Subject: Driverless truck for very narrow aisles

Hello,

We make warehouse trucks and sell them through dealers. Their customers want a driverless forklift that stacks pallets on both sides of an aisle without turning in it. A driver must be able to sit down in it and take over, with his cab staying at floor level. We expect to sell 120 a year. It is a premium product: uptime comes first, though cost still counts.

It carries 1,500 kg with the load centre 600 mm from the fork face, and lifts it 6,010 mm. Pallets are 1,200 x 1,200 mm or 1,200 x 800 mm. The aisles are 1,690 mm wide between stored loads, with guide rails 120 mm high and 1,665 mm apart. In the aisle the lowest pallets stand on beams above the rails. At the aisle's mouth the truck takes pallets off the floor, from ahead or beside, through openings 100 mm high. The side on which a pallet will be stored is known before the truck drives in.

It must pass a 3.9 m doorway, and lift 2 m under a low ceiling without growing taller. It should travel at 8 km/h and lift a full load at 0.2 m/s. Our floors allow 8 t for the empty truck with its battery. It should last 100,000 pallet moves at full load.

It works indoors on flat, dry floors among people, to ISO 3691-4, and must stop before it touches anyone. Our dealers stock 48 V equipment and forks for ISO 2328 class 2 carriers. The truck should charge without help, and a fitter should be able to change the mast's wearing parts on site without taking the mast apart.

Regards,
Product manager, warehouse trucks

The designer's answer:

**Reaching both racks from a 1,690 mm aisle**

Half the aisle is 845 mm, so the fork face must come out that far on either side. Telescopic forks would do it, but they reach only sideways, and the brief also asks for pallets from ahead. I choose a boom that runs across the truck and carries a fork carrier swivelling through 180 degrees.

The pivot travels 678 mm to each side and the fork face stands 176 mm from it, which gives 854 mm. The guide rollers measure 1,660 mm across, which leaves 2.5 mm of play a side between the rails. They stand 1,397 mm apart along the truck, and the pivot is 1,285 mm ahead of the front pair, so a skewed truck puts it 2.5 + 5 x 1,285 / 1,397 = 7.1 mm off centre. That leaves 847 mm. End stops 70 mm long would leave 844 mm, 1 mm short, so mine are 67 mm long. The load roller then stops 7 mm from its track's end. It presses with 9.9 kN, 15 mm out on a flange 12 mm thick. Even if only the last 22 mm of the flange carry this, they see 281 MPa, against a yield point of 650 MPa. For travel the boom stands 618 mm off centre, and a 1,200 mm pallet then ends 758 mm from the middle.

A square pallet is 1,697 mm across its corners, so it can't swivel inside the aisle. The truck turns it at the mouth.

**Keeping the boom square**

The full load hangs 776 mm from the pivot. With 240 kg of carrier and forks it rolls the boom by 14.7 x 0.776 + 2.35 x 0.27 = 12.0 kN m. A saddle with rollers 500 mm apart could carry this, but on a 1,530 mm track it leaves only 1,530 - 500 = 1,030 mm of stroke. For 1,356 mm the track would have to be 1,856 mm long, wider than the aisle.

Instead, two racks 535 mm apart take the roll through two pinions on one upright shaft, at 12.0 / 0.535 = 22.4 kN each. That is 1.18 kN m in the shaft, or 76 MPa even if I count only the 43 mm core between its keyseats. It is 42CrMo4.

The weight needs a path of its own, or rollers and racks would fight over the roll. Two load rollers therefore sit on a rocker, which shares 19.8 kN between them and can pass on no roll. Six more cam rollers take pitch and yaw. The tracks are hardened 42CrMo4, screwed and dowelled on so that they can be changed.

The traverse motor gives 265 N m at a 52.5 mm pitch radius, or 5.0 kN. Accelerating 2,017 kg at 0.5 m/s2 takes 1.0 kN, and I allow up to 3 kN for friction and a leaning mast. The swivel has 1,100 N m; bringing about 1,300 kg m2 to 18 deg/s in one second takes 410 N m.

**A mast that fits the doorway**

A two-stage mast needs 3,005 mm of stroke. With the 1,350 mm of overlap that I keep at full lift, its rails would be 4,355 mm long, too tall for the door. Three stages do it: two side rams of 1,885 mm stroke, doubled by chains, give 3,770 mm, and a centre ram lifts the carriage another 2,240 mm inside the inner stage.

By my mass tally the side rams need (615 + 2 x 3,022) x 9.81 = 65 kN of their 78 kN, at 133 bar. The centre ram needs 49 kN of its 80 kN, at 97 bar. Its lower pressure makes it move first, so the free lift needs no sequence valve. At 108 mm/s either set draws about 32 l/min.

A side pick at full reach rolls the mast with 25 kN m. Acetal pads take this against the rail webs. On the carriage they stand 970 mm apart and see 26 kN, or 2.6 MPa. Plates and yokes close the two moving stages into U-beams; open ladders of rails would twist. With the forks ahead, the pitch of 36 kN m puts 25 kN on each of the four carriage rollers. With the boom at its end I estimate 30 kN on the nearer ones, against a rating of 34 kN. Two tie rods steady the mast from the overhead guard; I allow 5 kN in each.

**Weight, wheels and stopping**

The worst forward case is a full load carried ahead, 1.71 m in front of the load axle: 2,570 kg m. Against it stand the battery (900 x 1.255), ballast (357 x 1.68), base plate (620 x 1.20) and drive unit (170 x 1.77), together 2,770 kg m. The rest of the chassis must balance the head. The floor limit leaves about 0.9 t for more ballast if tests ask for it.

One steered drive wheel at the rear and two load wheels stand without rocking. Rated drive torque gives 530 / 0.191 = 2.8 kN, against 1.7 kN of rolling resistance at 2%. Steering at a standstill under the wheel's rated 3,800 kg takes about 0.6 x 37.3 kN x 142 mm / 4 = 790 N m. That is above the rated 600 N m but within the peak of 1,200.

The brake gives 60 x 21.4 / 0.191 = 6.7 kN, which slows 8.6 t at 0.78 m/s2. If the drive wheel grips, the truck needs 3.2 m from 8 km/h, plus 0.3 to 0.4 m of reaction. The front scanner's 5.5 m field reaches 3.9 m past a pallet carried sideways, but only 3.2 m past one carried ahead, so in that case the speed is limited. Three more scanners watch the rear and the sides.

**Making 120 a year**

At this number I cut, bend and weld S355 plate rather than pay for casting patterns. The traverse shaft's bearing seats are bored in line after welding. The ABS top cover is vacuum formed over one simple tool, and the small console housings are laser sintered in PA12. Drives, rams, chains, rollers, battery, sensors and forks are bought, so dealers can get spares.

**Lines to a moving head**

Two 16 mm2 power cores run over pulleys beside the chains and then through an energy chain to the boom. Signals take a spring reel and a second energy chain. The reel carries only 24 V, CAN and the stop channels, so its cable stays at 8 mm. One hose feeds the centre ram over the middle stage's pulley.

**Assembly and service**

The chassis is welded first, then gets its wheels, drive unit, tank and cab. The outer mast goes on its trunnions, and the nested stages are lowered in from the top. The boom rolls onto its frame from the side; then racks and shims slide in, and their dowel holes are reamed in place. The battery rolls in sideways near the end. The pads' screws are reached from inside the raised mast, and shims of 1 to 6 mm take up wear. Only oil holds the stages then, so a kit of steel props comes with the truck.

For the middle stage's pads, a round bar of 60 x 900 mm goes through the third windows from below in the mast's sides. The lowest yoke comes down onto it, and the carriage then sinks to its own stop. Each end of the bar takes (65 - 2 x 14.7) / 2 = 17.8 kN, which at 116 mm from the window's edge bends it to 97 MPa. For the other pads the main lift is down and the boom in the middle. Two posts of 60 mm square tube, 1,900 mm long, stand on the floor under the lower traverse beam, 300 mm to either side, with their heads in its track. There they clear the power cores, which cross under the beam 390 mm to the left. Together they take (49 - 2 x 14.7) / 2 = 9.8 kN. Either way the highest screws in the rails lie at least 150 mm below whatever is held up.

**Check against the brief**

- 1,500 kg at 600 mm: drives and rams suffice by calculation; stability is to be tested on a tilting platform.
- Lift of 6,010 mm: met, 3,770 + 2,240.
- Aisle and rails: met by at least 6.5 mm when the truck stands straight. Fully skewed between its rails it has 2 mm left as drawn, which isn't yet proof: the tolerances of welds and rails must be added up, and if they take more, the end stops must be shorter. Mast lean, which I estimate at 25 mm at the head, is to be tested.
- Pallets: met. The forks set to either size, and their tops come down to 90 mm.
- Doorway: met, 3,485 mm. Lift without growth: met, 2,190 mm; above that the guard on top of the boom rises past the mast.
- 8 km/h: met, 111 rpm on a 382 mm wheel. Laden lift: met, 0.216 m/s.
- Empty mass: to be weighed. The class figure is 6.3 t, my tally about 7.1 t.
- 100,000 full-load moves: to be tested. I estimate 260,000 at the boom's worst weld.
- Stopping for people and ISO 3691-4: to be tested, with the speed limit for loads carried ahead. That limit must first be worked out from the drive wheel's grip, since a load ahead and the braking itself both take weight off the wheel.
- 48 V and the ISO 2328 class 2 carrier: met. Stocked class 2 forks: missed. They hang at most 152 mm below the carrier, ours 256 mm, so their tops would stay at 194 mm; can dealers stock ours, or must the carrier sit 104 mm lower on new lugs?
- Charging without help: a 150 A contact plate on the left leg; docking is to be tested.
- Mast wear parts on site: for the pads, met with the kit of props. Rollers are pressed onto welded stubs, so changing one means drawing the stage: missed. The stubs must become pins drawn inward, so that a roller slides out along the channel; their strength is to be worked out. So is the way to change chains, sheaves, hose and ram seals on site.
- Driver's place: met; seat, pedals, levers and hand wheel stay on the chassis.
- Uptime: not shown; it needs figures for running time per charge and for service intervals.
- Cost: not costed.

The tightest part is the load wheel on the reach side. I estimate 5.1 t on it, against a rating of 5.45 t. A margin of 6% is too thin for an estimate, so this load must be measured at full reach before release; if it exceeds the rating, the truck needs stronger load wheels.

**Rollers that can't yet be changed on site**

The model that follows still lacks the roller pins. They hold up its release; the forks wait for your answer. The props are loose bar and tube cut to length, and aren't drawn in it.

design.py (build123d, millimetres) builds the pieces and their assembly, and ends with product, the parts list, where each made piece names the folder of its shop programs. Its other words: bodies: what moves as one, the first standing still; joins: how the copies of a body hold; joints: a tree, each at 0 in the pose drawn; stops: copies that meet at the end of a range; couples: gears, screws, belts and cables; rolls: how it runs on the floor; cables: drawn only; order: each copy with the way it comes from, and how far; show: about six seconds of the product at work; along: threaded on before the wire is fixed; carries: the load of its use; yearly: how many are made in a year; spec: the ratings, loads, sizes and flows of such a product; drives: what moves each axis; tools: tool points with their payload; unit: two parts of one bought reducer or screw; tolerances: datums, sizes and fits that matter, by piece. Part 1 of 7:

FILE: design.py
"""Autonomous man-down turret truck for very narrow aisles: 1500 kg at 600 mm, 6010 mm lift, 48 V.

X runs forward from the body's rear face, Y to the truck's left, Z up from the floor. A plate lies on its own XY plane
and is sketched from the datum of its weldment; level(), side() and cross() stand it in its place.
"""
import math
from functools import cache

from build123d import *


SIDES = (-1, 1)  # right, left

# Body
BODY_HALF, BODY_TOP, SHELL_T = 690, 1378, 6
REAR_HALF, REAR_BEVEL, CORNER_R = 388, 20, 80  # the flat of the rear face, the angle of its bevels, their round corners
BASE_Z, BASE_T, BASE_END = 60, 40, 1600
FLOOR_Z = BASE_Z + BASE_T
INSIDE = BODY_HALF - SHELL_T
SILL_Z, PANEL_HALF, DOOR_EDGE = 335, 259, 165  # the rear opening; DOOR_EDGE is measured along the bevel
SHELL_LINE = [(170, BODY_TOP), (400, 1362, 1500), (872, 1268, 30), (908, 1087, 20), (1070, 1060, 30), (1148, 640, 2500), (1172, 260, 1500), (1172, FLOOR_Z)]
BATTERY_DOOR = [(522, 1062), (800, 1038), (1032, 996)]
DOOR_GAP, DOOR_TABS, TAB_W, TAB_DEEP, TAB_PLAY = 2, (620, 880), 60, 20, 2  # unlatched, the door leans out on its tabs and lifts off
LOUVRES = [((563, 1273), (738, 1236), (23, -23.5), (3, -20)), ((212, 967), (307, 948), (3, -19.5), (22.5, -24.5))]  # first slot's ends, and their steps
LOUVRE_W, LOUVRE_COUNT = 8, 5
HAND_HOLES, LATCH_AT = [(638, 808), (919, 808)], (783, 955)
LATCH_SCREWS = [(x, z) for x in (-40, 40) for z in (-53, 53)]
LATCH_GRIP = 17  # from the paddle latch's flange to its bolt: door and keeper, with room for their paint and tolerances
VENT_AT, VENT_PITCH, VENT_COUNT = (92, 718), 69, 4
DOOR_T, HINGE_AT, HINGE_ZS, HINGE_T, HINGE_BORE = 3, (200, 26), (470, 850), 8, 10.2  # hinge pin along the bevel and inside it
HINGE_LUG_T, THRUST_T, SHOULDER_L = 15, 1.5, 10  # ISO 7379 shoulder screw
CATCH_SCREWS = [(38, 455), (38, 485)]
PANEL_SCREW_Y = 218
PANEL_SCREWS = [(s * PANEL_SCREW_Y, z) for s in SIDES for z in (118, 316)]
BULKHEAD_X, BULKHEAD_T, BULKHEAD_TOP = 545, 20, 1200
FRONT_WALL_X, FRONT_WALL_T, SHELF_Z, SHELF_T, BAY_FRONT_X = 1036, 30, 1040, 10, 850
BAY_WALL_Y, BAY_WALL_T, WEB_Y, WEB_T = 215, 10, -400, 20
RISER_X, FOOTWELL_Z, SEAT_DECK_Z, LINER_Y, DASH_Z, TRIM_T = 200, 580, 935, 606, 1200, 6
BALLAST_T, BALLAST_YS, BALLAST_BOLT_ZS = 150, (385, 545), (200, 470)
PAD_T, PAD_W, POST_T = 25, 122, 40
POST_Y = INSIDE - PAD_T  # outer face of the guard posts
POST_XS, POST_FOOT = (327, 236), 1095  # middle of the right and the left post's bolts
POST_BOLTS = [(x, z) for x in (-31, 31) for z in (1130, 1310)]
SEAT_BOX_FOOT, SEAT_BOX_T = [(x, 165) for x in (70, 290, 510)], 4
SEAT_BOX_EDGE = [(x, WEB_Y - WEB_T / 2) for x in (290, 510)]
SEAT_X, SEAT_W = 300, 400
SEAT_BOLTS = [(SEAT_X + x, y) for x in (-220, 220) for y in (50, -270)]
PEDALS, PEDAL_SCREWS = [(300, 545), (450, 500)], [(-45, 0), (45, 0)]
SIDE_BUMPER_Z, SIDE_BUMPER_T, BUMPER_WALL = 53, 5, 2.5
AXLE_TUBE_AT, AXLE_TUBE, AXLE_TUBE_WALL = (1960, 120), 100, 10
SKID_AT, STRAPS = (150, 600), [(774, -660), (1291, -660)]
BUMPER_T, BUMPER_TUBE, BUMPER_X, BUMPER_HALF, BUMPER_END, BUMPER_R = 6, 25, -150, 745, 235, 100
BUMPER_SCREWS = [(x, s * y) for x, y in ((25, 150), (60, 400), (215, 655)) for s in (-1, 1)]
SIDE_BUMPER, SIDE_BUMPER_XS = (415, 1595), (480, 780, 1230, 1530)
SCANNER_SCREWS, SCANNER_LEAD_Z, SIDE_SCANNER_X = [(-25, 160), (25, 160)], 170, 978
SCANNER_HALF, SCANNER_FOOT_Z, SCANNER_FOOT_T, SCANNER_BOLTS = 62, 64, 15, [(x, BASE_Z + BASE_T / 2) for x in (-27, 27)]
SIDE_SCANNER_BOLT_XS = tuple(SIDE_SCANNER_X + x for x, _ in SCANNER_BOLTS)
FRONT_SCANNER_RISE = 30  # it looks out under a pallet carried 300 above the floor
CHARGE_AT, CHARGE_SCREWS = (1400, 180), [(-90, 0), (90, 0)]  # on the left leg
APRON_SCREWS = [(81, 820), (104, 690)]

# Running gear
AXLE_X, WHEEL_D, WHEEL_W, WHEEL_OUT = 2060, 340, 170, 775
AXLE_Z = WHEEL_D / 2
ARM_Y, ARM_T, LEG_TOP, LEG_END = 510, 60, 260, 1812
LEG_W, LEG_WALL, CAP_T = BODY_HALF - ARM_Y - ARM_T, 16, 8
LEG_X = SHELL_LINE[-1][0] + CAP_T
AXLE_SHANK, AXLE_COLLAR, AXLE_FILLET, WHEEL_BEARING, WHEEL_BEARING_YS, HUB_FACE = 80, 98, 2.5, (60, 110, 22), (640, 718), 768  # 6212
WHEEL_GUARD_X, WHEEL_GUARD_T, WHEEL_GUARD_TOP = 1866, 12, 305
CAP_SCREW_R = 128
GUIDE_XS, GUIDE_Y, GUIDE_D, GUIDE_W, GUIDE_Z, GUIDE_PIN = (313, 1710), 770, 120, 50, 22, 30
GUIDE_BOLTS, GUIDE_PLATE_T, GUIDE_ARM_Z, GUIDE_ARM_T = [(-75, 135), (75, 135)], 20, 78, 60
STEER_X, DRIVE_D, DRIVE_W = 290, 382, 142
DRIVE_Z = DRIVE_D / 2
DRIVE_TYRE_BORE, LOAD_TYRE_BORE = 310, 286
HELICAL_RATIO, BEVEL_RATIO, LAY_Y = 4, 5.35, -125
STEER_MODULE, RING_TEETH, STEER_TEETH, RING_Z, RING_T, STEER_ANGLE = 4, 90, 18, 455, 25, 225
STEER_REACH = STEER_MODULE * (RING_TEETH + STEER_TEETH) / 2
SLEW_Z = RING_Z + RING_T
DECK_Z, DECK_T = SLEW_Z + 42, 25
SLEW_PCDS, WHEEL_PCD, STEER_FLANGE, STEER_SHAFT_D, STEER_PINION_L = (240, 350), 120, 42, 25, 50
SLEW_BORE, SLEW_SPIGOT, SLEW_PLAY, STEER_PILOT, PILOT_PLAY = 210, 310, 0.15, 50, 0.05  # the registers that set the steering gears' centres
JACK_HOLES = 4  # tapped holes that hold a plate for boring, and later jack it off its register
TANK_X, TANK_Y, TANK_H, TANK_T, TANK_LID_T, TANK_FOOT = (140, 515), (-655, -425), 340, 3, 12, 26  # filled with 23 litres, of which the rams draw 15
PUMP_AT, VALVE_AT, FILLER_AT, FILTER_AT, DRAIN_AT = (402, -542), (262, -590), (185, -605), (204, -487), (200, -540)
FILTER_HOLE, FILTER_SCREWS, DRAIN_D = 90, [(-42, -42), (42, 42)], 16  # the filter's hole is also the hand hole for cleaning
TANK_BOLTS = [(x, y) for x in (TANK_X[0] - 14, TANK_X[1] + 14) for y in (-625, -460)]
PUMP_FLANGE, VALVE_SCREWS = 88, [(0, -45), (0, 45)]
TRACK_XS, TRACK_H, TRACK_SCREW_Y, BATTERY_HALF, BATTERY_TOP = (640, 960), 30, 580, 610, 800
LOCK_BOLTS = [(-50, 0), (50, 0)]
BATTERY_X, BATTERY_W, BATTERY_PLAY, BATTERY_GUIDE_Z = 805, 444, 3, (380, 440)
BULKHEAD_WAYS, BULKHEAD_WAY, SHELF_WAY_AT, SHELF_WAY, WAY_R = [(-535, 875), (-225, 875)], (170, 90), (710, -520), (240, 240), 30  # cable ways with edge guards
BULKHEAD_HOLES, SEAT_BOX_WAY, POWER_WAY, SIGNAL_WAY, WAY_D = [(-520, 1130), (450, 1130)], (480, -555), (-80, 865), (-220, 865), 70  # likewise with grommets
DUCT_YS, DUCT_Z, DUCT_LIP = (-455, -20), 812, 30
FEED_AT, FEED_D, FEED_THREAD, FEED_CLIP_XS, FEED_CLIP_Z = (-365, 836), 20, 22, (290, 390), 825  # the one pressure line from the valve to the mast, DN12
LOOM_D, WALL_CLIP_ZS, CHARGE_RUN = 25, (700, 420), (420, 300)

# Mast
MAST_X, MAST_HALF, MAST_T, MAST_FOOT_Z, MAST_SEAM, BOX_Z, MAST_TOP, HEAD_T = 1390, 390, 8, 260, 2287, 3005, 3370, 40
RAIL_X, RAIL_W, RAIL_H, RAIL_WALL, RAIL_L, STAGE_L = 1770, 190, 60, 20, 3240, 3300
RAIL_YS, RAIL_ZS = (365, 300, 235), (130, 135, 160)  # backs and feet of the outer, middle and inner rails
RAIL_REAR, RAIL_FRONT = RAIL_X - RAIL_W / 2, RAIL_X + RAIL_W / 2
STRIP_W, STRIP_H = 25, 30
ROLLER_D, ROLLER_STUB, ROLLER_FACES, ROLLER_ZS = 149.6, 60, (7, 41), (170, 1185)  # from the foot of the rail
ROLLER_JOURNAL = ROLLER_STUB + 0.02  # m5
THRUST_PAD, THRUST_PAD_PLAY, THRUST_PAD_ZS = (140, 80), 0.3, (50, 1305)  # they bear the 25 kN m of a load reached out sideways
PAD_SHIM_T, PAD_SCREWS = 3, [(-40, 0), (40, 0)]
SUNK_HEAD = 28  # countersink for ISO 10642 M12, whose head then lies just under the face
SUNK = (SUNK_HEAD - 2.24 * 12) / 2
WINDOW_X, WINDOW_ZS, WINDOW_H, WINDOW_FLARE = 1512, (345, 1020, 1730, 2405), 400, 48
BED_T, FOOT_SHIM_T, FOOT_BOLTS = 60, 3, [(MAST_X - 40, y) for y in (-330, -200, 200, 330)]
TRUNNION_Z, TRUNNION_D, TRUNNION_L, TRUNNION_SCREWS = 345, 70, 200, [(-48, 0), (48, 0)]
TRUNNION_SHIM_T = 5
TRUNNION_BLOCK_T = ARM_Y - RAIL_YS[0] - TRUNNION_SHIM_T
RAM_X, RAM_Y, RAM_Z, RAM_D, RAM_ROD, MAIN_STROKE = 1735, 440, 1052, 85, 56, 1885
MIDDLE_TOP = RAIL_ZS[1] + STAGE_L
FREE_X, FREE_D, FREE_ROD, FREE_BARREL, FREE_LIFT, RAISED = 1775, 110, 80, 1330, 2240, 140  # the centre ram
CHAIN_R, CHAIN_PITCH, CHAIN_H, CHAIN_W, CHAIN_PIN, CHAIN_Y = 77, 25.4, 24, 34, 9.5, 95  # leaf chain BL834; its sheaves are to ISO 4347
SHEAVE_X, SHEAVE_Z, SHEAVE_W, SHEAVE_CHEEK, SHEAVE_PIN, HANGER_T = 1522, 3310, 48, 5, 40, 15
HOSE_D, CORE_D, LANE_Y = 17, 9, 11.5  # hose DN10 to EN 857 2SC, least bend radius 90; beside it two cores of 16 mm2
HOSE_PULLEY, CABLE_PULLEY = (200, 236, 52), (2 * CHAIN_R - CORE_D, 166, 32)  # tread, rim, width
HEAD_PULLEY, HEAD_PULLEY_AT, CONDUIT_D = (116, 138, 44), (1418, MAST_HALF + 12, 3295), 10
CROSSHEAD_Z = RAIL_ZS[2] + FREE_BARREL + 127 + RAISED / 2
ANCHOR_Z, ANCHOR_END, STEADY_Z, ANCHOR_T = 1040, 1490, 1376, 40
MAST_FRAME_T = 25
MAST_FRAME_ZS = (280, MAST_SEAM - MAST_FRAME_T / 2)  # with the anchor beam and the head they tie the outer rails together; the upper one backs the seam
PIPE_D, PIPE_WAY, LEAD_WAY, BUSH_D, PIPE_CLIP_YS, RIB_H, RIB_T = 16, (1620, 343), (1430, 350), 25, (0, 230), 80, 12  # steel pipes to the side rams
MANIFOLD_AT, MANIFOLD, MANIFOLD_PORTS, MANIFOLD_SCREWS = (-170, 1000), (130, 60, 38), (-30, 0, 30), [(-54, -15), (54, -15)]
ENCODER_X, ENCODER_Y, ENCODER_SCREWS = AXLE_TUBE_AT[0], 55, [(-41, 0), (41, 0)]
MAST_SWITCHES, MAST_SWITCH_D = [(1570, 416), (1625, 432)], 18
YOKE_X, YOKE_W, YOKE_PITCH, BRACE_X, BRACE_T = 1500, 60, 965, 1540, 5  # yokes and braces close the middle stage into a U-beam
YOKE_ZS = [230 + k * YOKE_PITCH for k in range(4)]
TIE_T, TIE_H, TIE_COUNT = 30, 120, 5  # ties and panels do the same for the inner stage
TIE_PITCH = STAGE_L / TIE_COUNT
SIGHT_HOLES = (300, 190)  # in braces and panels, for the driver's view and for checking the chains
TIE_ZS = [RAIL_ZS[2] + (k + 1) * TIE_PITCH - TIE_H for k in range(TIE_COUNT)]
COLLAR_Z, MAST_CLIP_Z, MAST_SIDE_HOLES = 3305, 1066, [(1469, 2165), (1622, 2165)]
COLLAR_T, COLLAR_REACH, COLLAR_TIP, MAST_BACK_HOLES, HEAD_HOLE_XS = 15, 58, 1594, [(s * 300, z) for s in SIDES for z in (2760, 2820)], (1636, 1670, 1704)
STAY_TOP, STAY_FOOT, STAY_EYE, STAY_D, STAY_LUG_T = (1535, 499.5, 3068), (650, 744.5, 2138), 15.5, 42, 25
STAY_L, STAY_TUBE, STAY_WALL, PLUG_L = math.dist(STAY_FOOT, STAY_TOP), 1100, 4, 50
STAY_END, FINE = (STAY_L - STAY_TUBE) / 2, 1.5  # FINE: the pitch of rod ends, cam rollers and glands
STOP_BOX_AT, STOP_BOX, STOP_BOX_L, STOP_BOX_WALL, STOP_Z = 1505, (150, 100), 165, 4, 1480
STOP_BOX_WAY, STOP_LID_SCREWS = (40, 25), [(x, z) for x in (-58, 58) for z in (-34, 34)]
REEL_AT, REEL_Y, REEL_ARM_Z, REEL_SCREWS = (1762, 2126), 490, (2045, 2112), [(-90, -115), (35, -115)]
REEL_HOOD_Z, REEL_ARM_SCREWS = 2210, [(1516, z) for z in (2055, 2075, 2095)]
REEL_TOP, REEL_LEAD, LEAD_CLAMP_ZS = (1740, 1892), (1720, 38), (1900, 1760)  # the arm's top edge; the reel's supply lead, and its height over the arm
DRUM_D, DRUM_CORE, DRUM_END, SIGNAL_D = 152, 112, 125, 8  # one layer on the core holds 5.2 m of signal cable

# Carriage and traverse frame, drawn 140 above their lowest place
CARRIAGE_Y, CARRIAGE_T, CARRIAGE_ROLLER_ZS, CARRIAGE_PAD_ZS, LIFT_BAR_Z = 170, 30, (465, 1195), (345, 1315), 415
SPINE, SPINE_Z, GUSSET_T = (150, 690, 10), 932, 15  # depth, height and wall of the box between the two carriage plates
BEAM_X, BEAM_W, BEAM_H, BEAM_WALL, BEAM_R, BEAM_HALF, BEAM_ZS = 2040, 90, 130, 12.5, 8, 765, (600, 1135)
BEAM_MID, BEAM_FRONT = BEAM_X + BEAM_W / 2, BEAM_X + BEAM_W
TRACK_W, TRACK_DEEP, TRACK_WALL, FRONT_TRACK_Z = 87, 38, 12, 640  # profile for 62 mm rollers
TRACK_PITCH, DOWEL_D, DOWEL_L = 112, 16, 24  # the screws hold a track down, and the dowels take its rollers' thrust
TRACK_BOLT_YS, DOWEL_YS = [(k + 0.5) * TRACK_PITCH for k in range(-7, 7)], [k * TRACK_PITCH for k in range(-6, 7, 2)]
CAM_D, CAM_W, CAM_STUD, CAM_STUD_L, CAM_SHOULDER, CAM_YS, LOAD_CAM_Y = 62, 28, 24, 49.5, 1.3, (-66, 0, 66), 80  # NUKR 62
RACK_MODULE, RACK_W, RACK_H, RACK_SHIM_T, RACK_ZS, PINION_TEETH, PINION_W, PINION_HUB = 5, 50, 35, 12, (715, 1250), 21, 52, 21
UPRIGHT_Y, UPRIGHT_W, UPRIGHT_T = 350, 150, 20
CABLE_ARM_YS, CABLE_ARM_HOLE = (-220, 226), (BEAM_X - 25, 490)
CABLE_ANCHOR_AT, CABLE_ANCHOR_T, ANCHOR_CLIP_X, SADDLE_D, SADDLE_WALL, SADDLE_L = (1891, -575, 665), 10, 70, 90, 4, 50
SADDLES = [(0, s * (SADDLE_D / 2 + 6)) for s in SIDES]
BOOM_EDGE_SCREWS, BEAM_RIB_L, BEAM_RIB_T = [(2180, 922), (2180, 982)], 25, 10
LINK_W, LINK_H, LINK_ROOM, LINK_PITCH, LOOP_R, TAIL_LINKS = 38, 24, (25, 18), 26, 75, 6  # energy chains: power under the frame, signals on its lower beam
LOOP_XS, TOW_YS, LOOP_SLACK, FIXED_END = (2240, 2098), (130, 78), 28, 848  # moving ends from the boom's middle; moving and fixed end from the bend's centre
LINK_SCREWS, LINK_FLOOR, TOW_T = [(-7, 0), (7, 0)], 3.5, 4
TRAY_Y, TRAY_W, TRAY_H, TRAY_T, BEAM_CLIP_X, BEAM_CLIP_YS = (-32, FIXED_END + 20), 50, 16, 5, BEAM_X + BEAM_R, (-420, 250)
CLIP_BAND, CLIP_SCREW, GLAND_D = 2.5, 17, 32  # P-clips and gland M32
CLIP_AXIS, SIGNAL_AXIS = HOSE_D / 2 + CLIP_BAND, SIGNAL_D / 2 + CLIP_BAND
LANE_SCREW_YS, LIFT_BAR_X = [s * (LANE_Y + CLIP_SCREW) for s in SIDES], FREE_X + CHAIN_R + CLIP_AXIS
RACK_BOLT_YS, RACK_BOLT_DROP, RACK_WAY = [s * y for y in (210, 350, 490, 630) for s in SIDES], 9, 18
RACK_DOWEL_YS, RACK_DOWEL_L, RACK_DOWEL_DEEP = (-251, 251), 40, 14  # each under a tooth; they time the two racks and take their thrust
RACK_DOWEL_D = DOWEL_D + 0.025  # p6 in H7
TRAVERSE, BOOM_Y, TRAVEL_Y = 1356, -640, 618  # at TRAVEL_Y the boom and a 1200 pallet lie centred in the aisle; the rest of the stroke is over-reach
TRAVERSE_RANGE = tuple(s * TRAVERSE / 2 - BOOM_Y for s in SIDES)
END_STOP_L, END_STOP_T, END_STOP_SCREWS, DOG_HALF = 67, 20, [(-24, 0), (24, 0)], 20
END_STOP_Y = TRAVERSE / 2 + DOG_HALF + END_STOP_L / 2
RACK_X = BEAM_FRONT + RACK_SHIM_T + RACK_H - RACK_MODULE
SHAFT_X = RACK_X + RACK_MODULE * PINION_TEETH / 2
BACKLASH = 0.3

# Boom
BOOM_X, BOOM_END, BOOM_HALF, BOOM_T, BOOM_Z, BOOM_TOP, BOOM_PLATE = 2170, 2500, 135, 10, 530, 1335, 25
BOOM_IN, BOOM_FRONT_T, ROOF_X, SLOPE = BOOM_HALF - BOOM_T, 16, 2400, 26
ROCKER_X, ROCKER_Z, ROCKER_W, ROCKER_END_PLAY, BOOM_GUSSET = BOOM_X + 4, 558, 56, 0.5, 65
ROCKER_BUSH_D, ROCKER_BUSH_L, ROCKER_BUSH_WALL, ROCKER_FLANGE, ROCKER_HEAD_T = 35, 26, 2, 47, 6  # flanged bush to ISO 3547
ROCKER_JOURNAL, ROCKER_THREAD_L, CAM_LUG_BORE = ROCKER_BUSH_D - 0.04, 28, ROCKER_BUSH_D + 2 * ROCKER_BUSH_WALL  # f7 and H7
ROCKER_SWING = math.floor(100 * math.degrees((TRACK_W - 2 * TRACK_WALL - CAM_D) / 2 / LOAD_CAM_Y)) / 100
CAM_LUG_X, CAM_LUG_TOP, CAM_LUG_HALF, CAM_LUG_TAB, CAM_LUG_PLAY = ROCKER_X - ROCKER_BUSH_WALL - BOOM_PLATE, 593, 90, 40, 0.25
CAM_LUG_BOLTS = [(CAM_LUG_X + BOOM_PLATE / 2, s * 70) for s in SIDES]
SHAFT_D, SHAFT_BODY, SHAFT_BEARING, BEARING_SHELF_T, PINION_RING_T = 55, 66, (55, 100, 25), 30, 3  # 22211
PINION_FACES = (RACK_ZS[0] + PINION_W / 2, RACK_ZS[1] - PINION_W / 2)
SHELF_ZS = (PINION_FACES[0] + PINION_RING_T, PINION_FACES[1] - PINION_RING_T - BEARING_SHELF_T)
SHELF_GAP = 130  # between a bearing shelf's arms
BOOM_GLANDS = [(2350, 0), (2650, 0)]
GEARMOTOR_BOLTS, HOLLOW_SHAFT_TOP = [(-30, -98), (-30, 98)], 165
HATCH, HATCH_SCREWS = (2298, 2438, 595, 1020), [(2368, 1008), (2309, 700), (2427, 700)]
NOSE_HALF, NOSE_T, NOSE_END, NOSE_TOP, NOSE_DECK_T, COVER_T, COVER_LOW = 88, 12, 2843, 873, 20, 2, 1060
COVER_SCREW_XS = (2560, 2740)
PIVOT_X, PIVOT_D, HOUSING_D, LUG_ZS, LUG_T = 2995, 70, 150, (454, 800), 30
TAPER_BEARING, PIVOT_SHIM_T, LUG_BORE, LUG_HUB_L = (70, 125, 26.25), 2, PIVOT_D + 0.06, 40  # 30214
CHEEK_Y, SEAM_ZS = NOSE_HALF - 2 * NOSE_T, (BOOM_Z + 14, LUG_ZS[1] - 57)  # the cheeks' inner faces, and the ends of their seams on the housing
CONE_W, PIVOT_SPACER = 24, (83, 71)
PIVOT_SPACER_L = LUG_ZS[1] - LUG_ZS[0] - LUG_T - PIVOT_SHIM_T - 2 * CONE_W
SWIVEL_MODULE, SWIVEL_TEETH, SWIVEL_PINION_TEETH, SWIVEL_Z, SWIVEL_W, SWIVEL_FLANGE = 4, 40, 34, 915, 40, 64
SWIVEL_SHAFT_D, SWIVEL_PINION_L, SWIVEL_PILOT = 55, 75, 126
SWIVEL_MOTOR_X = PIVOT_X - SWIVEL_MODULE * (SWIVEL_TEETH + SWIVEL_PINION_TEETH) / 2
SERVO_Z, SERVO_SCREWS, BOOM_BOARD_Z = 1030, [(y, z) for y in (-55, 55) for z in (-92, 92)], 1190
TRAY_ZS = (BOOM_Z - 6 - 2 * LOOP_R - LINK_H - TRAY_T, BEAM_ZS[0] + BEAM_H)
LOOP_ZS = [z + TRAY_T + LINK_H / 2 + LOOP_R for z in TRAY_ZS]

# Fork carrier to ISO 2328 class 2, and forks; Y from the pivot
CARRIER_Y, CARRIER_T, CARRIER_Z, CARRIER_H, LIP_T, LIP_H = 95, 20, 441, 407, 16, 13
FORK_Y = CARRIER_Y + CARRIER_T + LIP_T
FORK_W, FORK_T, FORK_L, FORK_X, FORK_Z, FORK_TOP, HOOK_W, NOTCH_PITCH, LATCH_PIN_D = 125, 45, 1070, 245, 185, 890, 80, 70, 12
PALLET_STOP_SCREWS, PALLET_STOP_W, PALLET_STOP_T, PALLET_STOP_Z = [(FORK_Y + 20, z) for z in (276, 600)], 80, 4, (236, 640)
LATCH_PIN_Y, LATCH_STEM, LATCH_SPRING, LATCH_BUSH, HOOK_H, FORK_STOP_X = 9, 6, (4, 32), (14, 5), 40, 370  # the bush's thread and its head's height
CARRIER_HOLES = [(s * x, z) for s in SIDES for x, z in ((338, 804), (338, 510), (181, 510))]
HANGER_SCREWS = [(x, 485) for x in (-125, 125)]
CAMERA_AT, SENSOR_AT, SENSOR_SCREWS = (75, 250), (-75, 320), [(0, -20), (0, 20)]  # both see between forks set for a EUR pallet
HEEL_SWITCH_AT, HEEL_SWITCH_SCREWS = (-25, 290), [(-10, 0), (10, 0)]

# Guard, cabinet and console
GUARD_Z, GUARD_H, GUARD_T, GUARD_X, GUARD_FRONT, GUARD_HALF, GUARD_FLAT, GUARD_BEVEL, ROOF_T = 2166, 104, 10, 42, 700, 660, 530, 30, 10
LAMP_Y, LAMP_Z, LAMP_SCREWS, REAR_CAMERA_Y = 409, 2221, [(-40, 0), (40, 0)], 113
LASER_AT, MIRROR_AT, MONITOR_AT, HORN_AT, SPOTS, BEACON_AT = (290, 228), (450, 520), (620, 380), (150, -500), [(461, -615), (100, 220)], (160, 5)
ROOF_SCREWS = [(0, -22), (0, 22)]
AERIAL_AT, GUARD_HOLE, STEP_CAMERA_AT, VISOR_YS, VISOR_H = (145, 115), (326, 2236), (100, 515), (-45, 170), 32
BRIDGE, BRIDGE_TOP, BRIDGE_T = (100, 255, -345, 165), 2300, 4  # wider than its legs are long
SMALL_SCREWS, STATUS_Z, STATUS_SCREWS = [(-30, 0), (30, 0)], 1812, [(0, -128), (0, 128)]
HANDLE_X, HANDLE_ZS, HANDLE_D, HANDLE_OUT = 160, (1570, 1950), 20, 65
CABINET_X, CABINET_Y, CABINET_Z, CABINET_T, CABINET_LID_T, CABINET_SILL = (205, 684), -452, (1410, 2115), 2, 4, 1513
POST_EDGES = (POST_XS[0] - PAD_W / 2, POST_XS[0] + PAD_W / 2)
CABINET_BOLT_ZS, MOUNTING_Y, MOUNTING_T, CABINET_WAY = (1660, 1965), -460, 5, (490, -545)
SCREEN_AT, SCREEN, SCREEN_SCREWS = (547, 1761), (212, 132), [(x, z) for x in (-97, 97) for z in (-57, 57)]
CABINET_LATCHES, CABINET_SCREWS = [(427, 2035), (427, 1588)], [(670, 2060), (670, 1560)]
BUTTONS, BUTTON_HOLE = [(x, z) for x in (528, 605) for z in (1613, 1553)], 22.3  # IEC 60947 cut-outs
STOP_SCREWS, STOP_WAY = [(-29, 0), (29, 0)], 46
COMPUTER_AT, SAFETY_AT, CONVERTER_AT, CABINET_BOARD_AT, MODULE_SCREWS = (555, 1995), (555, 1860), (555, 1590), (555, 1725), [(-95, 0), (95, 0)]
BOARD, BOARD_T, BOARD_HOLES, STANDOFF_H = (110, 80), 1.6, [(x, y) for x in (-50, 50) for y in (-35, 35)], 8
OUTPUT_XS, INLET_XS, PLUG_ROW = (-33, -11, 11, 33), (-30, 0, 30), 28  # plugs on the board: four outputs; supply, CAN and inputs
HEAT_PLATE, HEAT_T = (580, 835, -380, 600), 10
HEAT_SCREWS = [(x, y) for x in (595, 820) for y in (-365, 585)]
POWER_X, POWER_YS, POWER_SCREWS = 708, (-270, -70, 150, 370), [(x, y) for x in (-95, 95) for y in (-62, 62)]  # contactor, pump, traction, steering
COVER_WALL, COVER_SEAM, COVER_SCREW_YS = 2.6, -440, (-380, 280, -560)  # parted beside the cabinet, so that it lifts off the fuses and drives
COVER_SCREWS, DRIVER_STOP_AT = [(x, y) for y in COVER_SCREW_YS for x in (BULKHEAD_X + 10, BAY_FRONT_X + 10)], (690, 80)
COVER_HIGH, COVER_FALL, LEVER_AT, LEVER_SCREWS = 1402, 15, (690, -60), [(0, -40), (0, 40)]
DASH_WALL, DASH_SCREWS, POD_SCREWS = 3, [(x, 540) for x in (232, 526)], [(155, y) for y in (362, 587)]
HAND_WHEEL_AT, DISPLAY_SCREWS, POD_BUTTONS = (300, 385), [(-60, 0), (60, 0)], [(y, 0) for y in (-45, 0, 45)]

TRIM_SHEET = 3  # hoods, aprons and brackets

# DIN 6885 keyways: width, and reach from the axis in the hub; keyseats: floor from the axis
STEER_KEYWAY, SHAFT_KEYWAY, SWIVEL_KEYWAY, PIVOT_KEYWAY = (8, 15.8), (16, 31.8), (16, 31.8), (20, 39.9)
KEY_PLAY, SEAT_GRIP = 0.08, 0.04  # hub keyways D10, bearing seats N7
STEER_KEYSEAT, SHAFT_KEYSEAT, SWIVEL_KEYSEAT, PIVOT_KEYSEAT, PIVOT_KEY_Z = 8.5, 21.5, 21.5, 27.5, LUG_ZS[1] - LUG_ZS[0] + 1

# Threads: pitch, tap drill, clearance hole, across flats, hexagon head, nut
THREADS = {3: (0.5, 2.5, 3.4, 5.5, 2, 2.4), 4: (0.7, 3.3, 4.5, 7, 2.8, 3.2), 5: (0.8, 4.2, 5.5, 8, 3.5, 4.7), 6: (1, 5, 6.6, 10, 4, 5.2), 8: (1.25, 6.8, 9, 13, 5.3, 6.8),
           10: (1.5, 8.5, 11, 16, 6.4, 8.4), 12: (1.75, 10.2, 13.5, 18, 7.5, 10.8), 16: (2, 14, 17.5, 24, 10, 14.8), 20: (2.5, 17.5, 22, 30, 12.5, 18)}
CLEAR = {size: row[2] for size, row in THREADS.items()}

CUT = Mode.SUBTRACT
UP, DOWN = Location(), Rot(180, 0, 0)
RIGHT, LEFT = Plane.XZ.location, Plane((0, 0, 0), (-1, 0, 0), (0, 1, 0)).location
FORE, AFT = Plane.YZ.location, Plane((0, 0, 0), (0, -1, 0), (-1, 0, 0)).location
OUT, IN = {-1: RIGHT, 1: LEFT}, {-1: LEFT, 1: RIGHT}


def tan(degrees):
    return math.tan(math.radians(degrees))


def polar(radius, degrees, centre=(0, 0)):
    return centre[0] + radius * math.cos(math.radians(degrees)), centre[1] + radius * math.sin(math.radians(degrees))


def circle_of(diameter, count, start=0, centre=(0, 0)):
    return [polar(diameter / 2, start + 360 * k / count, centre) for k in range(count)]


def square_of(half):
    return [(x, y) for x in (-half, half) for y in (-half, half)]


def shifted(points, *centres):
    return [(c[0] + x, c[1] + y) for c in centres for x, y in points]


def at(x, y, z, way=UP):
    return Pos(x, y, z) * way


def level(z):
    return Pos(0, 0, z)


def side(y):
    """For a plate sketched in X and Z; its thickness runs to the right of y."""
    return Pos(0, y, 0) * RIGHT


def cross(x):
    """For a plate sketched in Y and Z; its thickness runs forward from x."""
    return Pos(x, 0, 0) * FORE


def both_sides(inner, thickness):
    return [side(-inner), side(inner + thickness)]


def spots(frame, points, z=0, way=UP):
    return [frame * Pos(u, v, z) * way for u, v in points]


def mirrored(corners, axis=1):
    """Half an outline and its mirror image."""
    return [*corners, *[tuple(-v if k == axis else v for k, v in enumerate(c)) for c in reversed(corners)]]


def rounded_edges(corners, closed=True):
    """Lines and arcs through corners (x, y) or (x, y, radius)."""
    points, ends, edges = [Vector(c[0], c[1]) for c in corners], [], []
    for k, corner in enumerate(corners):
        here = points[k]
        if len(corner) < 3 or not corner[2]:
            ends.append((here, None, here))
            continue
        back, on = (points[k - 1] - here).normalized(), (points[(k + 1) % len(points)] - here).normalized()
        half = math.acos(back.dot(on)) / 2
        reach = corner[2] / math.tan(half)
        ends.append((here + back * reach, here + (back + on).normalized() * corner[2] * (1 / math.sin(half) - 1), here + on * reach))
    for k, (start, middle, end) in enumerate(ends):
        following = ends[(k + 1) % len(ends)][0]
        if middle is not None:
            edges.append(Edge.make_three_point_arc(start, middle, end))
        if (following - end).length > 1e-4 and (closed or k + 1 < len(ends)):
            edges.append(Edge.make_line(end, following))
    return edges


def face_of(corners):
    face = Face(Wire(rounded_edges(corners)))
    return face if face.normal_at().Z > 0 else -face


def beside(path, gap):
    """The open path that runs `gap` to the left of another."""
    points, result = [Vector(c[0], c[1]) for c in path], []
    lefts = [Vector(0, 0, 1).cross((b - a).normalized()) for a, b in zip(points, points[1:])]
    for k, corner in enumerate(path):
        a, b = lefts[max(k - 1, 0)], lefts[min(k, len(lefts) - 1)]
        moved = points[k] + (a + b) * (gap / (1 + a.dot(b)))
        result.append((moved.X, moved.Y, corner[2] - math.copysign(1, a.cross(b).Z) * gap if len(corner) > 2 and corner[2] else 0))
    return result


# Sketch features
def outline(*corners, mode=Mode.ADD):
    add(face_of(corners), mode=mode)


def panel(x0, x1, y0, y1, r=0, mode=Mode.ADD):
    outline((x0, y0, r), (x1, y0, r), (x1, y1, r), (x0, y1, r), mode=mode)


def window(x0, x1, y0, y1, r=0):
    panel(x0, x1, y0, y1, r, CUT)


def discs(points, diameter, mode=Mode.ADD):
    with Locations(*points):
        Circle(diameter / 2, mode=mode)


def holes(points, diameter):
    discs(points, diameter, CUT)


def bent(path, thickness):
    """The section of a bent sheet, which lies to the left of its path."""
    outline(*path, *reversed(beside(path, thickness)))


def box_section(wide, high, wall):
    RectangleRounded(wide, high, 2 * wall)
    RectangleRounded(wide - 2 * wall, high - 2 * wall, wall, mode=CUT)


def keyed_bore(diameter, width, reach):
    """A bore with its DIN 6885 keyway along X."""
    Circle(diameter / 2, mode=CUT)
    window(0, reach, -(width + KEY_PLAY) / 2, (width + KEY_PLAY) / 2)


def flank(module, teeth, radius):
    """Half the angle that an involute tooth of 20 degrees spans at a radius."""
    pitch = module * teeth / 2
    involute = lambda r: (lambda a: math.tan(a) - a)(math.acos(min(pitch * math.cos(math.radians(20)) / r, 1)))
    return math.degrees((math.pi * module - BACKLASH) / 4 / pitch + involute(pitch) - involute(radius))


def gear(module, teeth):
    """A spur gear's outline, with a tooth on X."""
    pitch = module * teeth / 2
    root, tip = pitch - 1.25 * module, pitch + module
    base = max(pitch * math.cos(math.radians(20)), root)
    radii, edges, root_r = (base, base + (tip - base) * 0.4, tip), [], 0.53 * module * (base - root > 0.5 * module)
    for k in range(teeth):
        rise, fall = ([polar(r, 360 * k / teeth + s * flank(module, teeth, r)) for r in radii] for s in SIDES)
        gap = [(*polar(r, 360 * n / teeth + s * flank(module, teeth, root)), root_r * (r == root)) for r, n, s in ((base, k, 1), (root, k, 1), (root, k + 1, -1), (base, k + 1, -1))]
        edges += [Edge.make_three_point_arc(*rise), Edge.make_three_point_arc(rise[2], polar(tip, 360 * k / teeth), fall[2]), Edge.make_three_point_arc(*fall), *rounded_edges(gap, False)]
    add(Face(Wire(edges)))


# Solid features
def block(x0, x1, y0, y1, z0, z1, r=0, mode=Mode.ADD):
    extrude(Pos(0, 0, z0) * face_of([(x0, y0, r), (x1, y0, r), (x1, y1, r), (x0, y1, r)]), z1 - z0, dir=(0, 0, 1), mode=mode)


def prism(frame, corners, start, end, mode=Mode.ADD):
    extrude(frame * Pos(0, 0, start) * face_of(corners), end - start, dir=Plane(frame).z_dir, mode=mode)


def rods(places, diameter, start, end, mode=Mode.ADD):
    with Locations(*[(p if isinstance(p, Location) else Pos(*p)) * Pos(0, 0, (start + end) / 2) for p in places]):
        Cylinder(diameter / 2, abs(end - start), mode=mode)


def rod(diameter, start, end, place=UP, mode=Mode.ADD):
    rods([place], diameter, start, end, mode)


def bores(places, diameter, start, end):
    rods(places, diameter, start, end, CUT)


def spun(profile):
    return Solid.revolve(RIGHT * face_of([(c[0] / 2, *c[1:]) for c in profile]), 360, Axis.Z)


def turned(*profile, place=UP, mode=Mode.ADD):
    """A body of revolution about Z through (diameter, z) or (diameter, z, radius)."""
    add(place * spun(profile), mode=mode)


def tapped(places, size, depth):
    """Blind tapped holes below each place, with their drill points."""
    pitch, core = THREADS[size][:2]
    hole = spun([(0, 0), (size, 0), (size, -depth), (core, -depth), (core, -depth - 3 * pitch), (0, -depth - 3 * pitch - 0.3 * core)])
    add([place * hole for place in places], mode=CUT)


def countersinks(places, diameter):
    cone = spun([(0, 0), (diameter, 0), (0, -diameter / 2)])
    add([place * cone for place in places], mode=CUT)


def sunk_holes(places, depth):
    bores(places, CLEAR[12], -depth, 0)
    countersinks(places, SUNK_HEAD)


def hexagon(flats, start, end, mode=Mode.ADD):
    prism(UP, circle_of(flats / math.cos(math.radians(30)), 6), start, end, mode)


def keyway(width, reach, length, twin=False):
    block(-reach if twin else 0, reach, -(width + KEY_PLAY) / 2, (width + KEY_PLAY) / 2, 0, length, mode=CUT)


def keyseat(z0, z1, width, floor):
    """A keyseat along Z, cut from the side of X."""
    prism(FORE, [(y, z, width / 2) for y, z in ((-width / 2, z0), (width / 2, z0), (width / 2, z1), (-width / 2, z1))], floor, floor + width, CUT)


BEVEL_X = (BODY_HALF - REAR_HALF) * tan(REAR_BEVEL)
BEVEL = Plane((0, -REAR_HALF, 0), (*polar(1, REAR_BEVEL - 90), 0), (*polar(1, REAR_BEVEL + 180), 0)).location  # the right bevel's face: along it, up, outward
BEVEL_PLAN = Pos(0, -REAR_HALF, 0) * Rot(0, 0, REAR_BEVEL - 90)  # the same from above: along it, inward, up
STEER = Pos(STEER_X, 0, 0)
STEER_MOTOR = STEER * Rot(0, 0, STEER_ANGLE) * Pos(STEER_REACH, 0, 0)
BOOM = Pos(0, BOOM_Y, 0)

PIVOT = Pos(PIVOT_X, BOOM_Y, 0)
SHAFT = Pos(SHAFT_X, BOOM_Y, 0)
SHAFT_TURNED = SHAFT * Rot(0, 0, math.degrees(2 * BOOM_Y / RACK_MODULE / PINION_TEETH) % 360)
STEER_SHAFT = STEER_MOTOR * Rot(0, 0, (180 + STEER_ANGLE * RING_TEETH % 360) / STEER_TEETH)
SWIVEL_SHAFT = Pos(SWIVEL_MOTOR_X, BOOM_Y, 0) * Rot(0, 0, 180 / SWIVEL_PINION_TEETH)
SWIVEL_MOTOR = Pos(SWIVEL_MOTOR_X, BOOM_Y, 0)
COVER_FACE = Pos(BULKHEAD_X + BULKHEAD_T, 0, COVER_HIGH) * Rot(0, COVER_FALL, 0) * Pos(-BULKHEAD_X - BULKHEAD_T, 0, 0)
DISPLAY_FACE = Pos(400, 500, 1385) * Rot(70, 0, 0)
POD_FACE = Pos(122, 500, 1352) * Rot(0, -55, 0) * Rot(0, 0, 90)


def body_path(end, front):
    """The right half of the body from above, anticlockwise."""
    return [(0, -end), (0, -REAR_HALF, 2.5 * SHELL_T), (BEVEL_X, -BODY_HALF, CORNER_R), (front, -BODY_HALF)]


def stay_frame(s):
    """Along a tie rod from its foot; Y lies as near the pins' axis as it can."""
    foot, top = (Vector(x, s * y, z) for x, y, z in (STAY_FOOT, STAY_TOP))
    return Plane(foot, Vector(0, 1, 0).cross(top - foot), top - foot).location


def wings(z, thickness):
    """For a level plate on the back of each outer rail, sketched outward from it."""
    return [at(0, -RAIL_YS[0], z + thickness, DOWN), at(0, RAIL_YS[0], z)]


def stay_ends(z):
    return [stay_frame(s) * end * Pos(0, 0, z) for s in SIDES for end in (UP, Pos(0, 0, STAY_L) * Rot(0, 180, 0))]


# Chassis
def make_base_plate():
    with BuildPart() as part:
        with BuildSketch():
            outline(*mirrored(body_path(0, BASE_END)[1:]))
            with Locations((STEER_X, 0)):
                outline(*mirrored([(245, -245, 245), (245, 210, 150)], 0), mode=CUT)  # well of the drive unit
            for x in DOOR_TABS:
                for s in SIDES:
                    window(x - TAB_W / 2 - TAB_PLAY, x + TAB_W / 2 + TAB_PLAY, s * (INSIDE - TAB_PLAY), s * (BODY_HALF + SHELL_T))
            window(YOKE_X + YOKE_W, BASE_END + 50, -CHAIN_Y - 40, CHAIN_Y + 40, 20)  # room for the chain anchors
            holes([DRAIN_AT], 60)
        extrude(amount=BASE_T)
        tapped(spots(UP, BUMPER_SCREWS + STRAPS, 0, DOWN), 8, 18)
        tapped(spots(UP, TANK_BOLTS + [(x, s * TRACK_SCREW_Y) for x in TRACK_XS for s in SIDES], BASE_T), 10, 23)
        tapped(spots(UP, shifted(LOCK_BOLTS, *[(BATTERY_X, s * (BATTERY_HALF + 25)) for s in SIDES]), BASE_T), 12, 24)
        tapped([at(x, s * BODY_HALF, BASE_T / 2, OUT[s]) for x in SIDE_BUMPER_XS + SIDE_SCANNER_BOLT_XS for s in SIDES], 8, 18)
    return part.part


def make_bulkhead():
    with BuildPart() as part:
        with BuildSketch():
            panel(-INSIDE, INSIDE, FLOOR_Z, BULKHEAD_TOP)
            with Locations(*BULKHEAD_WAYS):
                RectangleRounded(*BULKHEAD_WAY, WAY_R, mode=CUT)
            holes(BULKHEAD_HOLES, WAY_D)
            holes([FEED_AT], FEED_THREAD + 1)
            holes([(y - BALLAST_T / 2, z) for y in BALLAST_YS for z in BALLAST_BOLT_ZS], CLEAR[20])
        extrude(amount=BULKHEAD_T)
        tapped([at(y, BULKHEAD_TOP, BULKHEAD_T / 2, LEFT) for y in COVER_SCREW_YS], 6, 14)
    return part.part


def make_front_wall():
    with BuildPart() as part:
        with BuildSketch():
            panel(-INSIDE, INSIDE, FLOOR_Z, SHELF_Z)
            holes([POWER_WAY, SIGNAL_WAY], WAY_D)
            holes([FEED_AT], FEED_THREAD + 1)
        extrude(amount=FRONT_WALL_T)
        tapped([cross(FRONT_WALL_X).inverse() * screw for screw in clip_screws(WALL_CLIPS, HOSE_D) + clip_screws(LOOM_CLIPS, LOOM_D)], 5, 12)
    return part.part


def make_cable_duct():
    """Bears all lines that cross the battery, which slides out under it."""
    (right_edge, left_edge), lip = DUCT_YS, DUCT_Z + DUCT_LIP
    with BuildPart() as part:
        with BuildSketch():
            bent([(right_edge, lip), (right_edge, DUCT_Z, 7), (left_edge, DUCT_Z, 7), (left_edge, lip)], TRIM_SHEET)
        extrude(amount=FRONT_WALL_X - BULKHEAD_X - BULKHEAD_T)
    return part.part


def make_battery_shelf():
    with BuildPart() as part:
        with BuildSketch():
            panel(BULKHEAD_X + BULKHEAD_T, FRONT_WALL_X + FRONT_WALL_T, -INSIDE, INSIDE)
            with Locations(SHELF_WAY_AT):
                RectangleRounded(*SHELF_WAY, WAY_R, mode=CUT)
            holes(HEAT_SCREWS, 8)
        extrude(amount=SHELF_T)
    return part.part


def make_bay_front():
    with BuildPart() as part:
        with BuildSketch():
            panel(-INSIDE, INSIDE, SHELF_Z + SHELF_T, BULKHEAD_TOP)
        extrude(amount=BULKHEAD_T)
        tapped([at(y, BULKHEAD_TOP, BULKHEAD_T / 2, LEFT) for y in COVER_SCREW_YS], 6, 14)
    return part.part


def make_latch_keeper():
    with BuildPart() as part:
        with BuildSketch():
            outline((LATCH_AT[0] - 30, SHELF_Z), (LATCH_AT[0] - 30, 1000, 5), (LATCH_AT[0] + 30, 1000, 5), (LATCH_AT[0] + 30, SHELF_Z))
        extrude(amount=10)
    return part.part


def make_bay_wall():
    with BuildPart() as part:
        with BuildSketch():
            panel(26, BULKHEAD_X, FLOOR_Z, FOOTWELL_Z - TRIM_T)
            holes(CATCH_SCREWS, 4)
        extrude(amount=BAY_WALL_T)
    return part.part


def make_deck_web():
    top = SEAT_DECK_Z - SEAT_BOX_T
    with BuildPart() as part:
        with BuildSketch():
            outline((150, FLOOR_Z), (BULKHEAD_X, FLOOR_Z), (BULKHEAD_X, top), (255, top), (255, 660, 60), (150, 580, 20))
            window(200, 500, 395, 480, 30)
        extrude(amount=WEB_T)
        tapped([at(x, top, WEB_T / 2, LEFT) for x, _ in SEAT_BOX_EDGE], 6, 12)
        tapped([side(WEB_Y).inverse() * screw for screw in clip_screws(FEED_CLIPS, FEED_D)], 5, 12)
    return part.part


def make_drive_deck():
    with BuildPart() as part:
        with BuildSketch():
            outline((40, BAY_WALL_Y), (40, -290, 40), (150, WEB_Y), (BULKHEAD_X, WEB_Y), (BULKHEAD_X, BAY_WALL_Y))
            holes([(STEER_X, 0)], SLEW_SPIGOT)
            holes(circle_of(SLEW_PCDS[1], 8, 22.5, (STEER_X, 0)), CLEAR[12])
            holes(circle_of(SLEW_PCDS[1], JACK_HOLES, 0, (STEER_X, 0)), 10)
            with Locations(STEER_MOTOR):
                Circle(STEER_PILOT / 2, mode=CUT)
                holes(square_of(STEER_FLANGE), 8)
        extrude(amount=DECK_T)
    return part.part


def make_riser():
    with BuildPart() as part:
        with BuildSketch():
            panel(BAY_WALL_Y + BAY_WALL_T, INSIDE, FLOOR_Z, FOOTWELL_Z - TRIM_T)
        extrude(amount=TRIM_T)
    return part.part


def make_step():
    with BuildPart() as part:
        with BuildSketch():
            outline(*[(x, -y, r) for x, y, r in beside(body_path(PANEL_HALF - 25, RISER_X), SHELL_T)], (RISER_X, BAY_WALL_Y + BAY_WALL_T), (26, BAY_WALL_Y + BAY_WALL_T))
            with Locations((130, 400)):
                with GridLocations(40, 50, 3, 5):
                    Circle(7, mode=CUT)  # grip holes
        extrude(amount=TRIM_T)
    return part.part


def make_footwell_floor():
    with BuildPart() as part:
        with BuildSketch():
            outline((26, 135), (BULKHEAD_X, 135), (BULKHEAD_X, INSIDE), (RISER_X, INSIDE), (RISER_X, BAY_WALL_Y + BAY_WALL_T), (26, BAY_WALL_Y + BAY_WALL_T))
            holes(SEAT_BOX_FOOT, 6)
            holes(circle_of(SLEW_PCDS[1], 8, 22.5, (STEER_X, 0))[1:3], 22)  # ways for the key
            holes(shifted(PEDAL_SCREWS, *PEDALS), 6)
        extrude(amount=TRIM_T)
    return part.part


def make_liner():
    with BuildPart() as part:
        with BuildSketch():
            outline((92, SILL_Z), (RISER_X, SILL_Z), (RISER_X, FOOTWELL_Z), (BULKHEAD_X, FOOTWELL_Z), (BULKHEAD_X, DASH_Z - 8), (92, DASH_Z - 8))
            holes([(POST_XS[1] + x, z) for x, z in POST_BOLTS if z < DASH_Z], 48)
        extrude(amount=TRIM_T)
    return part.part


def make_dash_shelf():
    with BuildPart() as part:
        with BuildSketch():
            outline((100, LINER_Y + TRIM_T), (100, 335, 30), (BULKHEAD_X, 335), (BULKHEAD_X, LINER_Y + TRIM_T))
            holes(DASH_SCREWS + POD_SCREWS + shifted(ROOF_SCREWS, HAND_WHEEL_AT), CLEAR[5])
            holes([(400, 545), (155, 480), HAND_WHEEL_AT], 26)
        extrude(amount=8)
    return part.part


def make_panel_post():
    with BuildPart() as part:
        with BuildSketch():
            panel(-30, 50, FLOOR_Z, SILL_Z - TRIM_T)
            holes([(0, z) for y, z in PANEL_SCREWS if y > 0], 6)
        extrude(amount=20)
    return part.part


def make_post_pad():
    with BuildPart() as part:
        with BuildSketch():
            panel(-PAD_W / 2, PAD_W / 2, POST_FOOT, 1345, 10)
            holes(POST_BOLTS, 20)
        extrude(amount=PAD_T)
    return part.part


def make_guide_pad():
    with BuildPart() as part:
        with BuildSketch():
            panel(-100, 100, FLOOR_Z, 170)
            holes(GUIDE_BOLTS, 16)
        extrude(amount=PAD_T)
    return part.part


def make_ballast():
    with BuildPart() as part:
        with BuildSketch():
            panel(RISER_X + 15, BULKHEAD_X, FLOOR_Z, 560, 20)
        extrude(amount=BALLAST_T)
        tapped([at(BULKHEAD_X, z, BALLAST_T / 2, FORE) for z in BALLAST_BOLT_ZS], 20, 36)
    return part.part


AXLE_MOUTH = AXLE_SHANK + 2 * AXLE_FILLET + 1


def make_wheel_arm():
    with BuildPart() as part:
        with BuildSketch():
            outline((FRONT_WALL_X + FRONT_WALL_T, FLOOR_Z), (BASE_END, FLOOR_Z), (BASE_END, BASE_Z), (AXLE_X + 110, BASE_Z, 80), (AXLE_X + 110, 315, 110), (1870, 315, 20), (1835, 410, 45),
                    (1690, 410, 45), (1645, LEG_TOP, 20), (FRONT_WALL_X + FRONT_WALL_T, LEG_TOP))
            holes([(AXLE_X, AXLE_Z)], AXLE_SHANK)
            holes([(RAIL_X, TRUNNION_Z)], TRUNNION_D)
            holes(shifted(TRUNNION_SCREWS, (RAIL_X, TRUNNION_Z)), 10)
        extrude(amount=ARM_T)
        countersinks([at(AXLE_X, AXLE_Z, ARM_T), at(AXLE_X, AXLE_Z, 0, DOWN)], AXLE_MOUTH)
    return part.part


def make_wheel_guard():
    """Sketched outward from the wheel arm."""
    reach = HUB_FACE - ARM_Y - ARM_T
    with BuildPart() as part:
        with BuildSketch():
            outline((0, BASE_Z), (reach, BASE_Z, 15), (reach, WHEEL_GUARD_TOP, 40), (0, WHEEL_GUARD_TOP))
        extrude(amount=WHEEL_GUARD_T)
    return part.part


def leg(s):
    with BuildPart() as part:
        with BuildSketch():
            RectangleRounded(LEG_W, LEG_TOP - FLOOR_Z, LEG_WALL)
            Rectangle(LEG_W - 2 * LEG_WALL, LEG_TOP - FLOOR_Z - 2 * LEG_WALL, mode=CUT)
        extrude(amount=LEG_END - LEG_X)
        bores([at(s * LEG_W / 2, z - (FLOOR_Z + LEG_TOP) / 2, GUIDE_XS[1] + x - LEG_X, FORE) for x, z in GUIDE_BOLTS], 16, -LEG_WALL - 1, LEG_WALL + 1)
    return part.part


def make_right_leg():
    return leg(-1)


def make_left_leg():
    with BuildPart() as part:
        add(leg(1))
        bores([at(LEG_W / 2, z - (FLOOR_Z + LEG_TOP) / 2, x - LEG_X, FORE) for x, z in shifted(CHARGE_SCREWS, CHARGE_AT)], 8, -LEG_WALL, 0)
    return part.part


def make_leg_cap():
    with BuildPart() as part:
        with BuildSketch():
            RectangleRounded(LEG_W, LEG_TOP - FLOOR_Z, LEG_WALL)
            Circle(5.5, mode=CUT)  # vent
        extrude(amount=CAP_T)
    return part.part


def make_mast_bed():
    with BuildPart() as part:
        with BuildSketch():
            panel(-ARM_Y, ARM_Y, FLOOR_Z, MAST_FOOT_Z - FOOT_SHIM_T)
        extrude(amount=BED_T)
        tapped([at(y, MAST_FOOT_Z - FOOT_SHIM_T, BED_T / 2, LEFT) for _, y in FOOT_BOLTS], 20, 45)
    return part.part


def make_foot_shim():
    """Chosen to set the mast plumb; it slides in past the loosened bolts."""
    x = FOOT_BOLTS[0][0]
    with BuildPart() as part:
        with BuildSketch():
            panel(x - BED_T / 2 - 15, x + BED_T / 2, 20 - MAST_HALF, MAST_HALF - 20, 5)
            for _, y in FOOT_BOLTS:
                window(x - CLEAR[20] / 2, x + BED_T, y - CLEAR[20] / 2, y + CLEAR[20] / 2, CLEAR[20] / 2)
        extrude(amount=FOOT_SHIM_T)
    return part.part


def make_axle_tube():
    with BuildPart() as part:
        with BuildSketch():
            box_section(AXLE_TUBE, AXLE_TUBE, AXLE_TUBE_WALL)
        extrude(amount=2 * ARM_Y)
        bores([at(0, AXLE_TUBE / 2, ARM_Y + s * ENCODER_Y + y, LEFT) for s in SIDES for y, _ in ENCODER_SCREWS], 6, -AXLE_TUBE_WALL, 0)
        bores([at(-AXLE_TUBE / 2, z + FRONT_SCANNER_RISE - AXLE_TUBE_AT[1], ARM_Y + y, AFT) for y, z in SCANNER_BOLTS], 8, -AXLE_TUBE_WALL, 0)
        bores([at(0, -AXLE_TUBE / 2, ARM_Y, RIGHT)], 7, -AXLE_TUBE_WALL, 0)  # vent
    return part.part


def make_skid():
    """Meets the floor when the truck leans with its load reached out."""
    with BuildPart() as part:
        rod(60, 0, BASE_Z - 18)
    return part.part


# Shells and doors
def shell(rear_edge):
    with BuildPart() as part:
        with BuildSketch(Plane.XY.offset(FLOOR_Z)):
            bent(body_path(PANEL_HALF, SHELL_LINE[-1][0]), SHELL_T)
        extrude(amount=BODY_TOP - FLOOR_Z)
        with BuildSketch(Plane(side(-BODY_HALF))):
            outline(*SHELL_LINE, (1300, FLOOR_Z), (1300, 1500), (SHELL_LINE[0][0], 1500))
            outline((BATTERY_DOOR[0][0], 0), (*BATTERY_DOOR[0], 14), (*BATTERY_DOOR[1], 1500), (*BATTERY_DOOR[2], 14), (BATTERY_DOOR[2][0], 0))
            for a, b, step_a, step_b in LOUVRES:
                for k in range(LOUVRE_COUNT):
                    start, end = Vector(a) + Vector(step_a) * k, Vector(b) + Vector(step_b) * k
                    SlotCenterPoint((start + end) / 2, end, LOUVRE_W)
            discs(shifted(GUIDE_BOLTS, (GUIDE_XS[0], 0)), CLEAR[16])
        extrude(amount=-SHELL_T, mode=CUT)
        prism(BEVEL, [(-300, SILL_Z), *rear_edge, (265, BODY_TOP), (265, 1500), (-300, 1500)], -80, 10, CUT)
    return part.part


def make_right_shell():
    return shell([(DOOR_EDGE, SILL_Z, 4), (DOOR_EDGE, 938, 30), (119, 991), (180, 1085, 500), (243, BODY_TOP, 26)])


def make_left_shell():
    return mirror(shell([(250, SILL_Z, 10), (192, 600, 500), (188, 1200, 300), (256, BODY_TOP, 10)]), Plane.XZ)


def make_battery_door():
    edge = beside([(BATTERY_DOOR[2][0], FLOOR_Z), (*BATTERY_DOOR[2], 14), (*BATTERY_DOOR[1], 1500), (*BATTERY_DOOR[0], 14), (BATTERY_DOOR[0][0], FLOOR_Z)], DOOR_GAP)
    with BuildPart() as part:
        with BuildSketch():
            outline(*edge)
            for x in DOOR_TABS:
                panel(x - TAB_W / 2, x + TAB_W / 2, FLOOR_Z - TAB_DEEP, FLOOR_Z + 10, 4)
            with Locations(*HAND_HOLES):
                Ellipse(64, 30, mode=CUT)
            with Locations(LATCH_AT):
                window(-34, 34, -52, 48, 4)
                holes(LATCH_SCREWS, 4)
        extrude(amount=SHELL_T)
    return part.part


def make_rear_door():
    tip = BEVEL_PLAN * Pos(DOOR_EDGE - 3, 0)
    with BuildPart() as part:
        with BuildSketch(Plane.XY.offset(SILL_Z + 3)):
            bent([(0, 234), (0, -REAR_HALF, 2.5 * SHELL_T), (tip.position.X, tip.position.Y)], DOOR_T)
        extrude(amount=700)
        prism(FORE, [(234, SILL_Z), (214, 615, 30), (-183, 782, 900), (6 - REAR_HALF, 891), (-REAR_HALF - 6, 891), (-REAR_HALF - 6, 1100), (300, 1100), (300, SILL_Z)], -10, 20, CUT)
        prism(BEVEL, [(0, 891), (8, 891), (60, 933, 300), (117, 988), (DOOR_EDGE - 3, 937, 27), (DOOR_EDGE - 3, 900), (200, 900), (200, 1100), (0, 1100)], -20, 10, CUT)
        with BuildSketch(Plane(BEVEL)):
            with Locations(*[(VENT_AT[0], VENT_AT[1] - k * VENT_PITCH) for k in range(VENT_COUNT)]):
                Ellipse(50, 20, rotation=24)
        extrude(amount=-DOOR_T, mode=CUT)
    return part.part


def make_hinge_arm():
    """A gooseneck that swings the door clear of the shell; its origin is the pin."""
    face = DOOR_T - HINGE_AT[1]
    with BuildPart() as part:
        with BuildSketch():
            outline((-95, face), (-48, face), (*polar(56, 165), 30), (*polar(54, 126), 4), polar(9, 200), polar(9, 20), (*polar(72, 104), 10), (*polar(78, 155), 40), (-70, face + 12, 6), (-95, face + 12))
            Circle(12)
            Circle(HINGE_BORE / 2, mode=CUT)
        extrude(amount=HINGE_T)
    return part.part
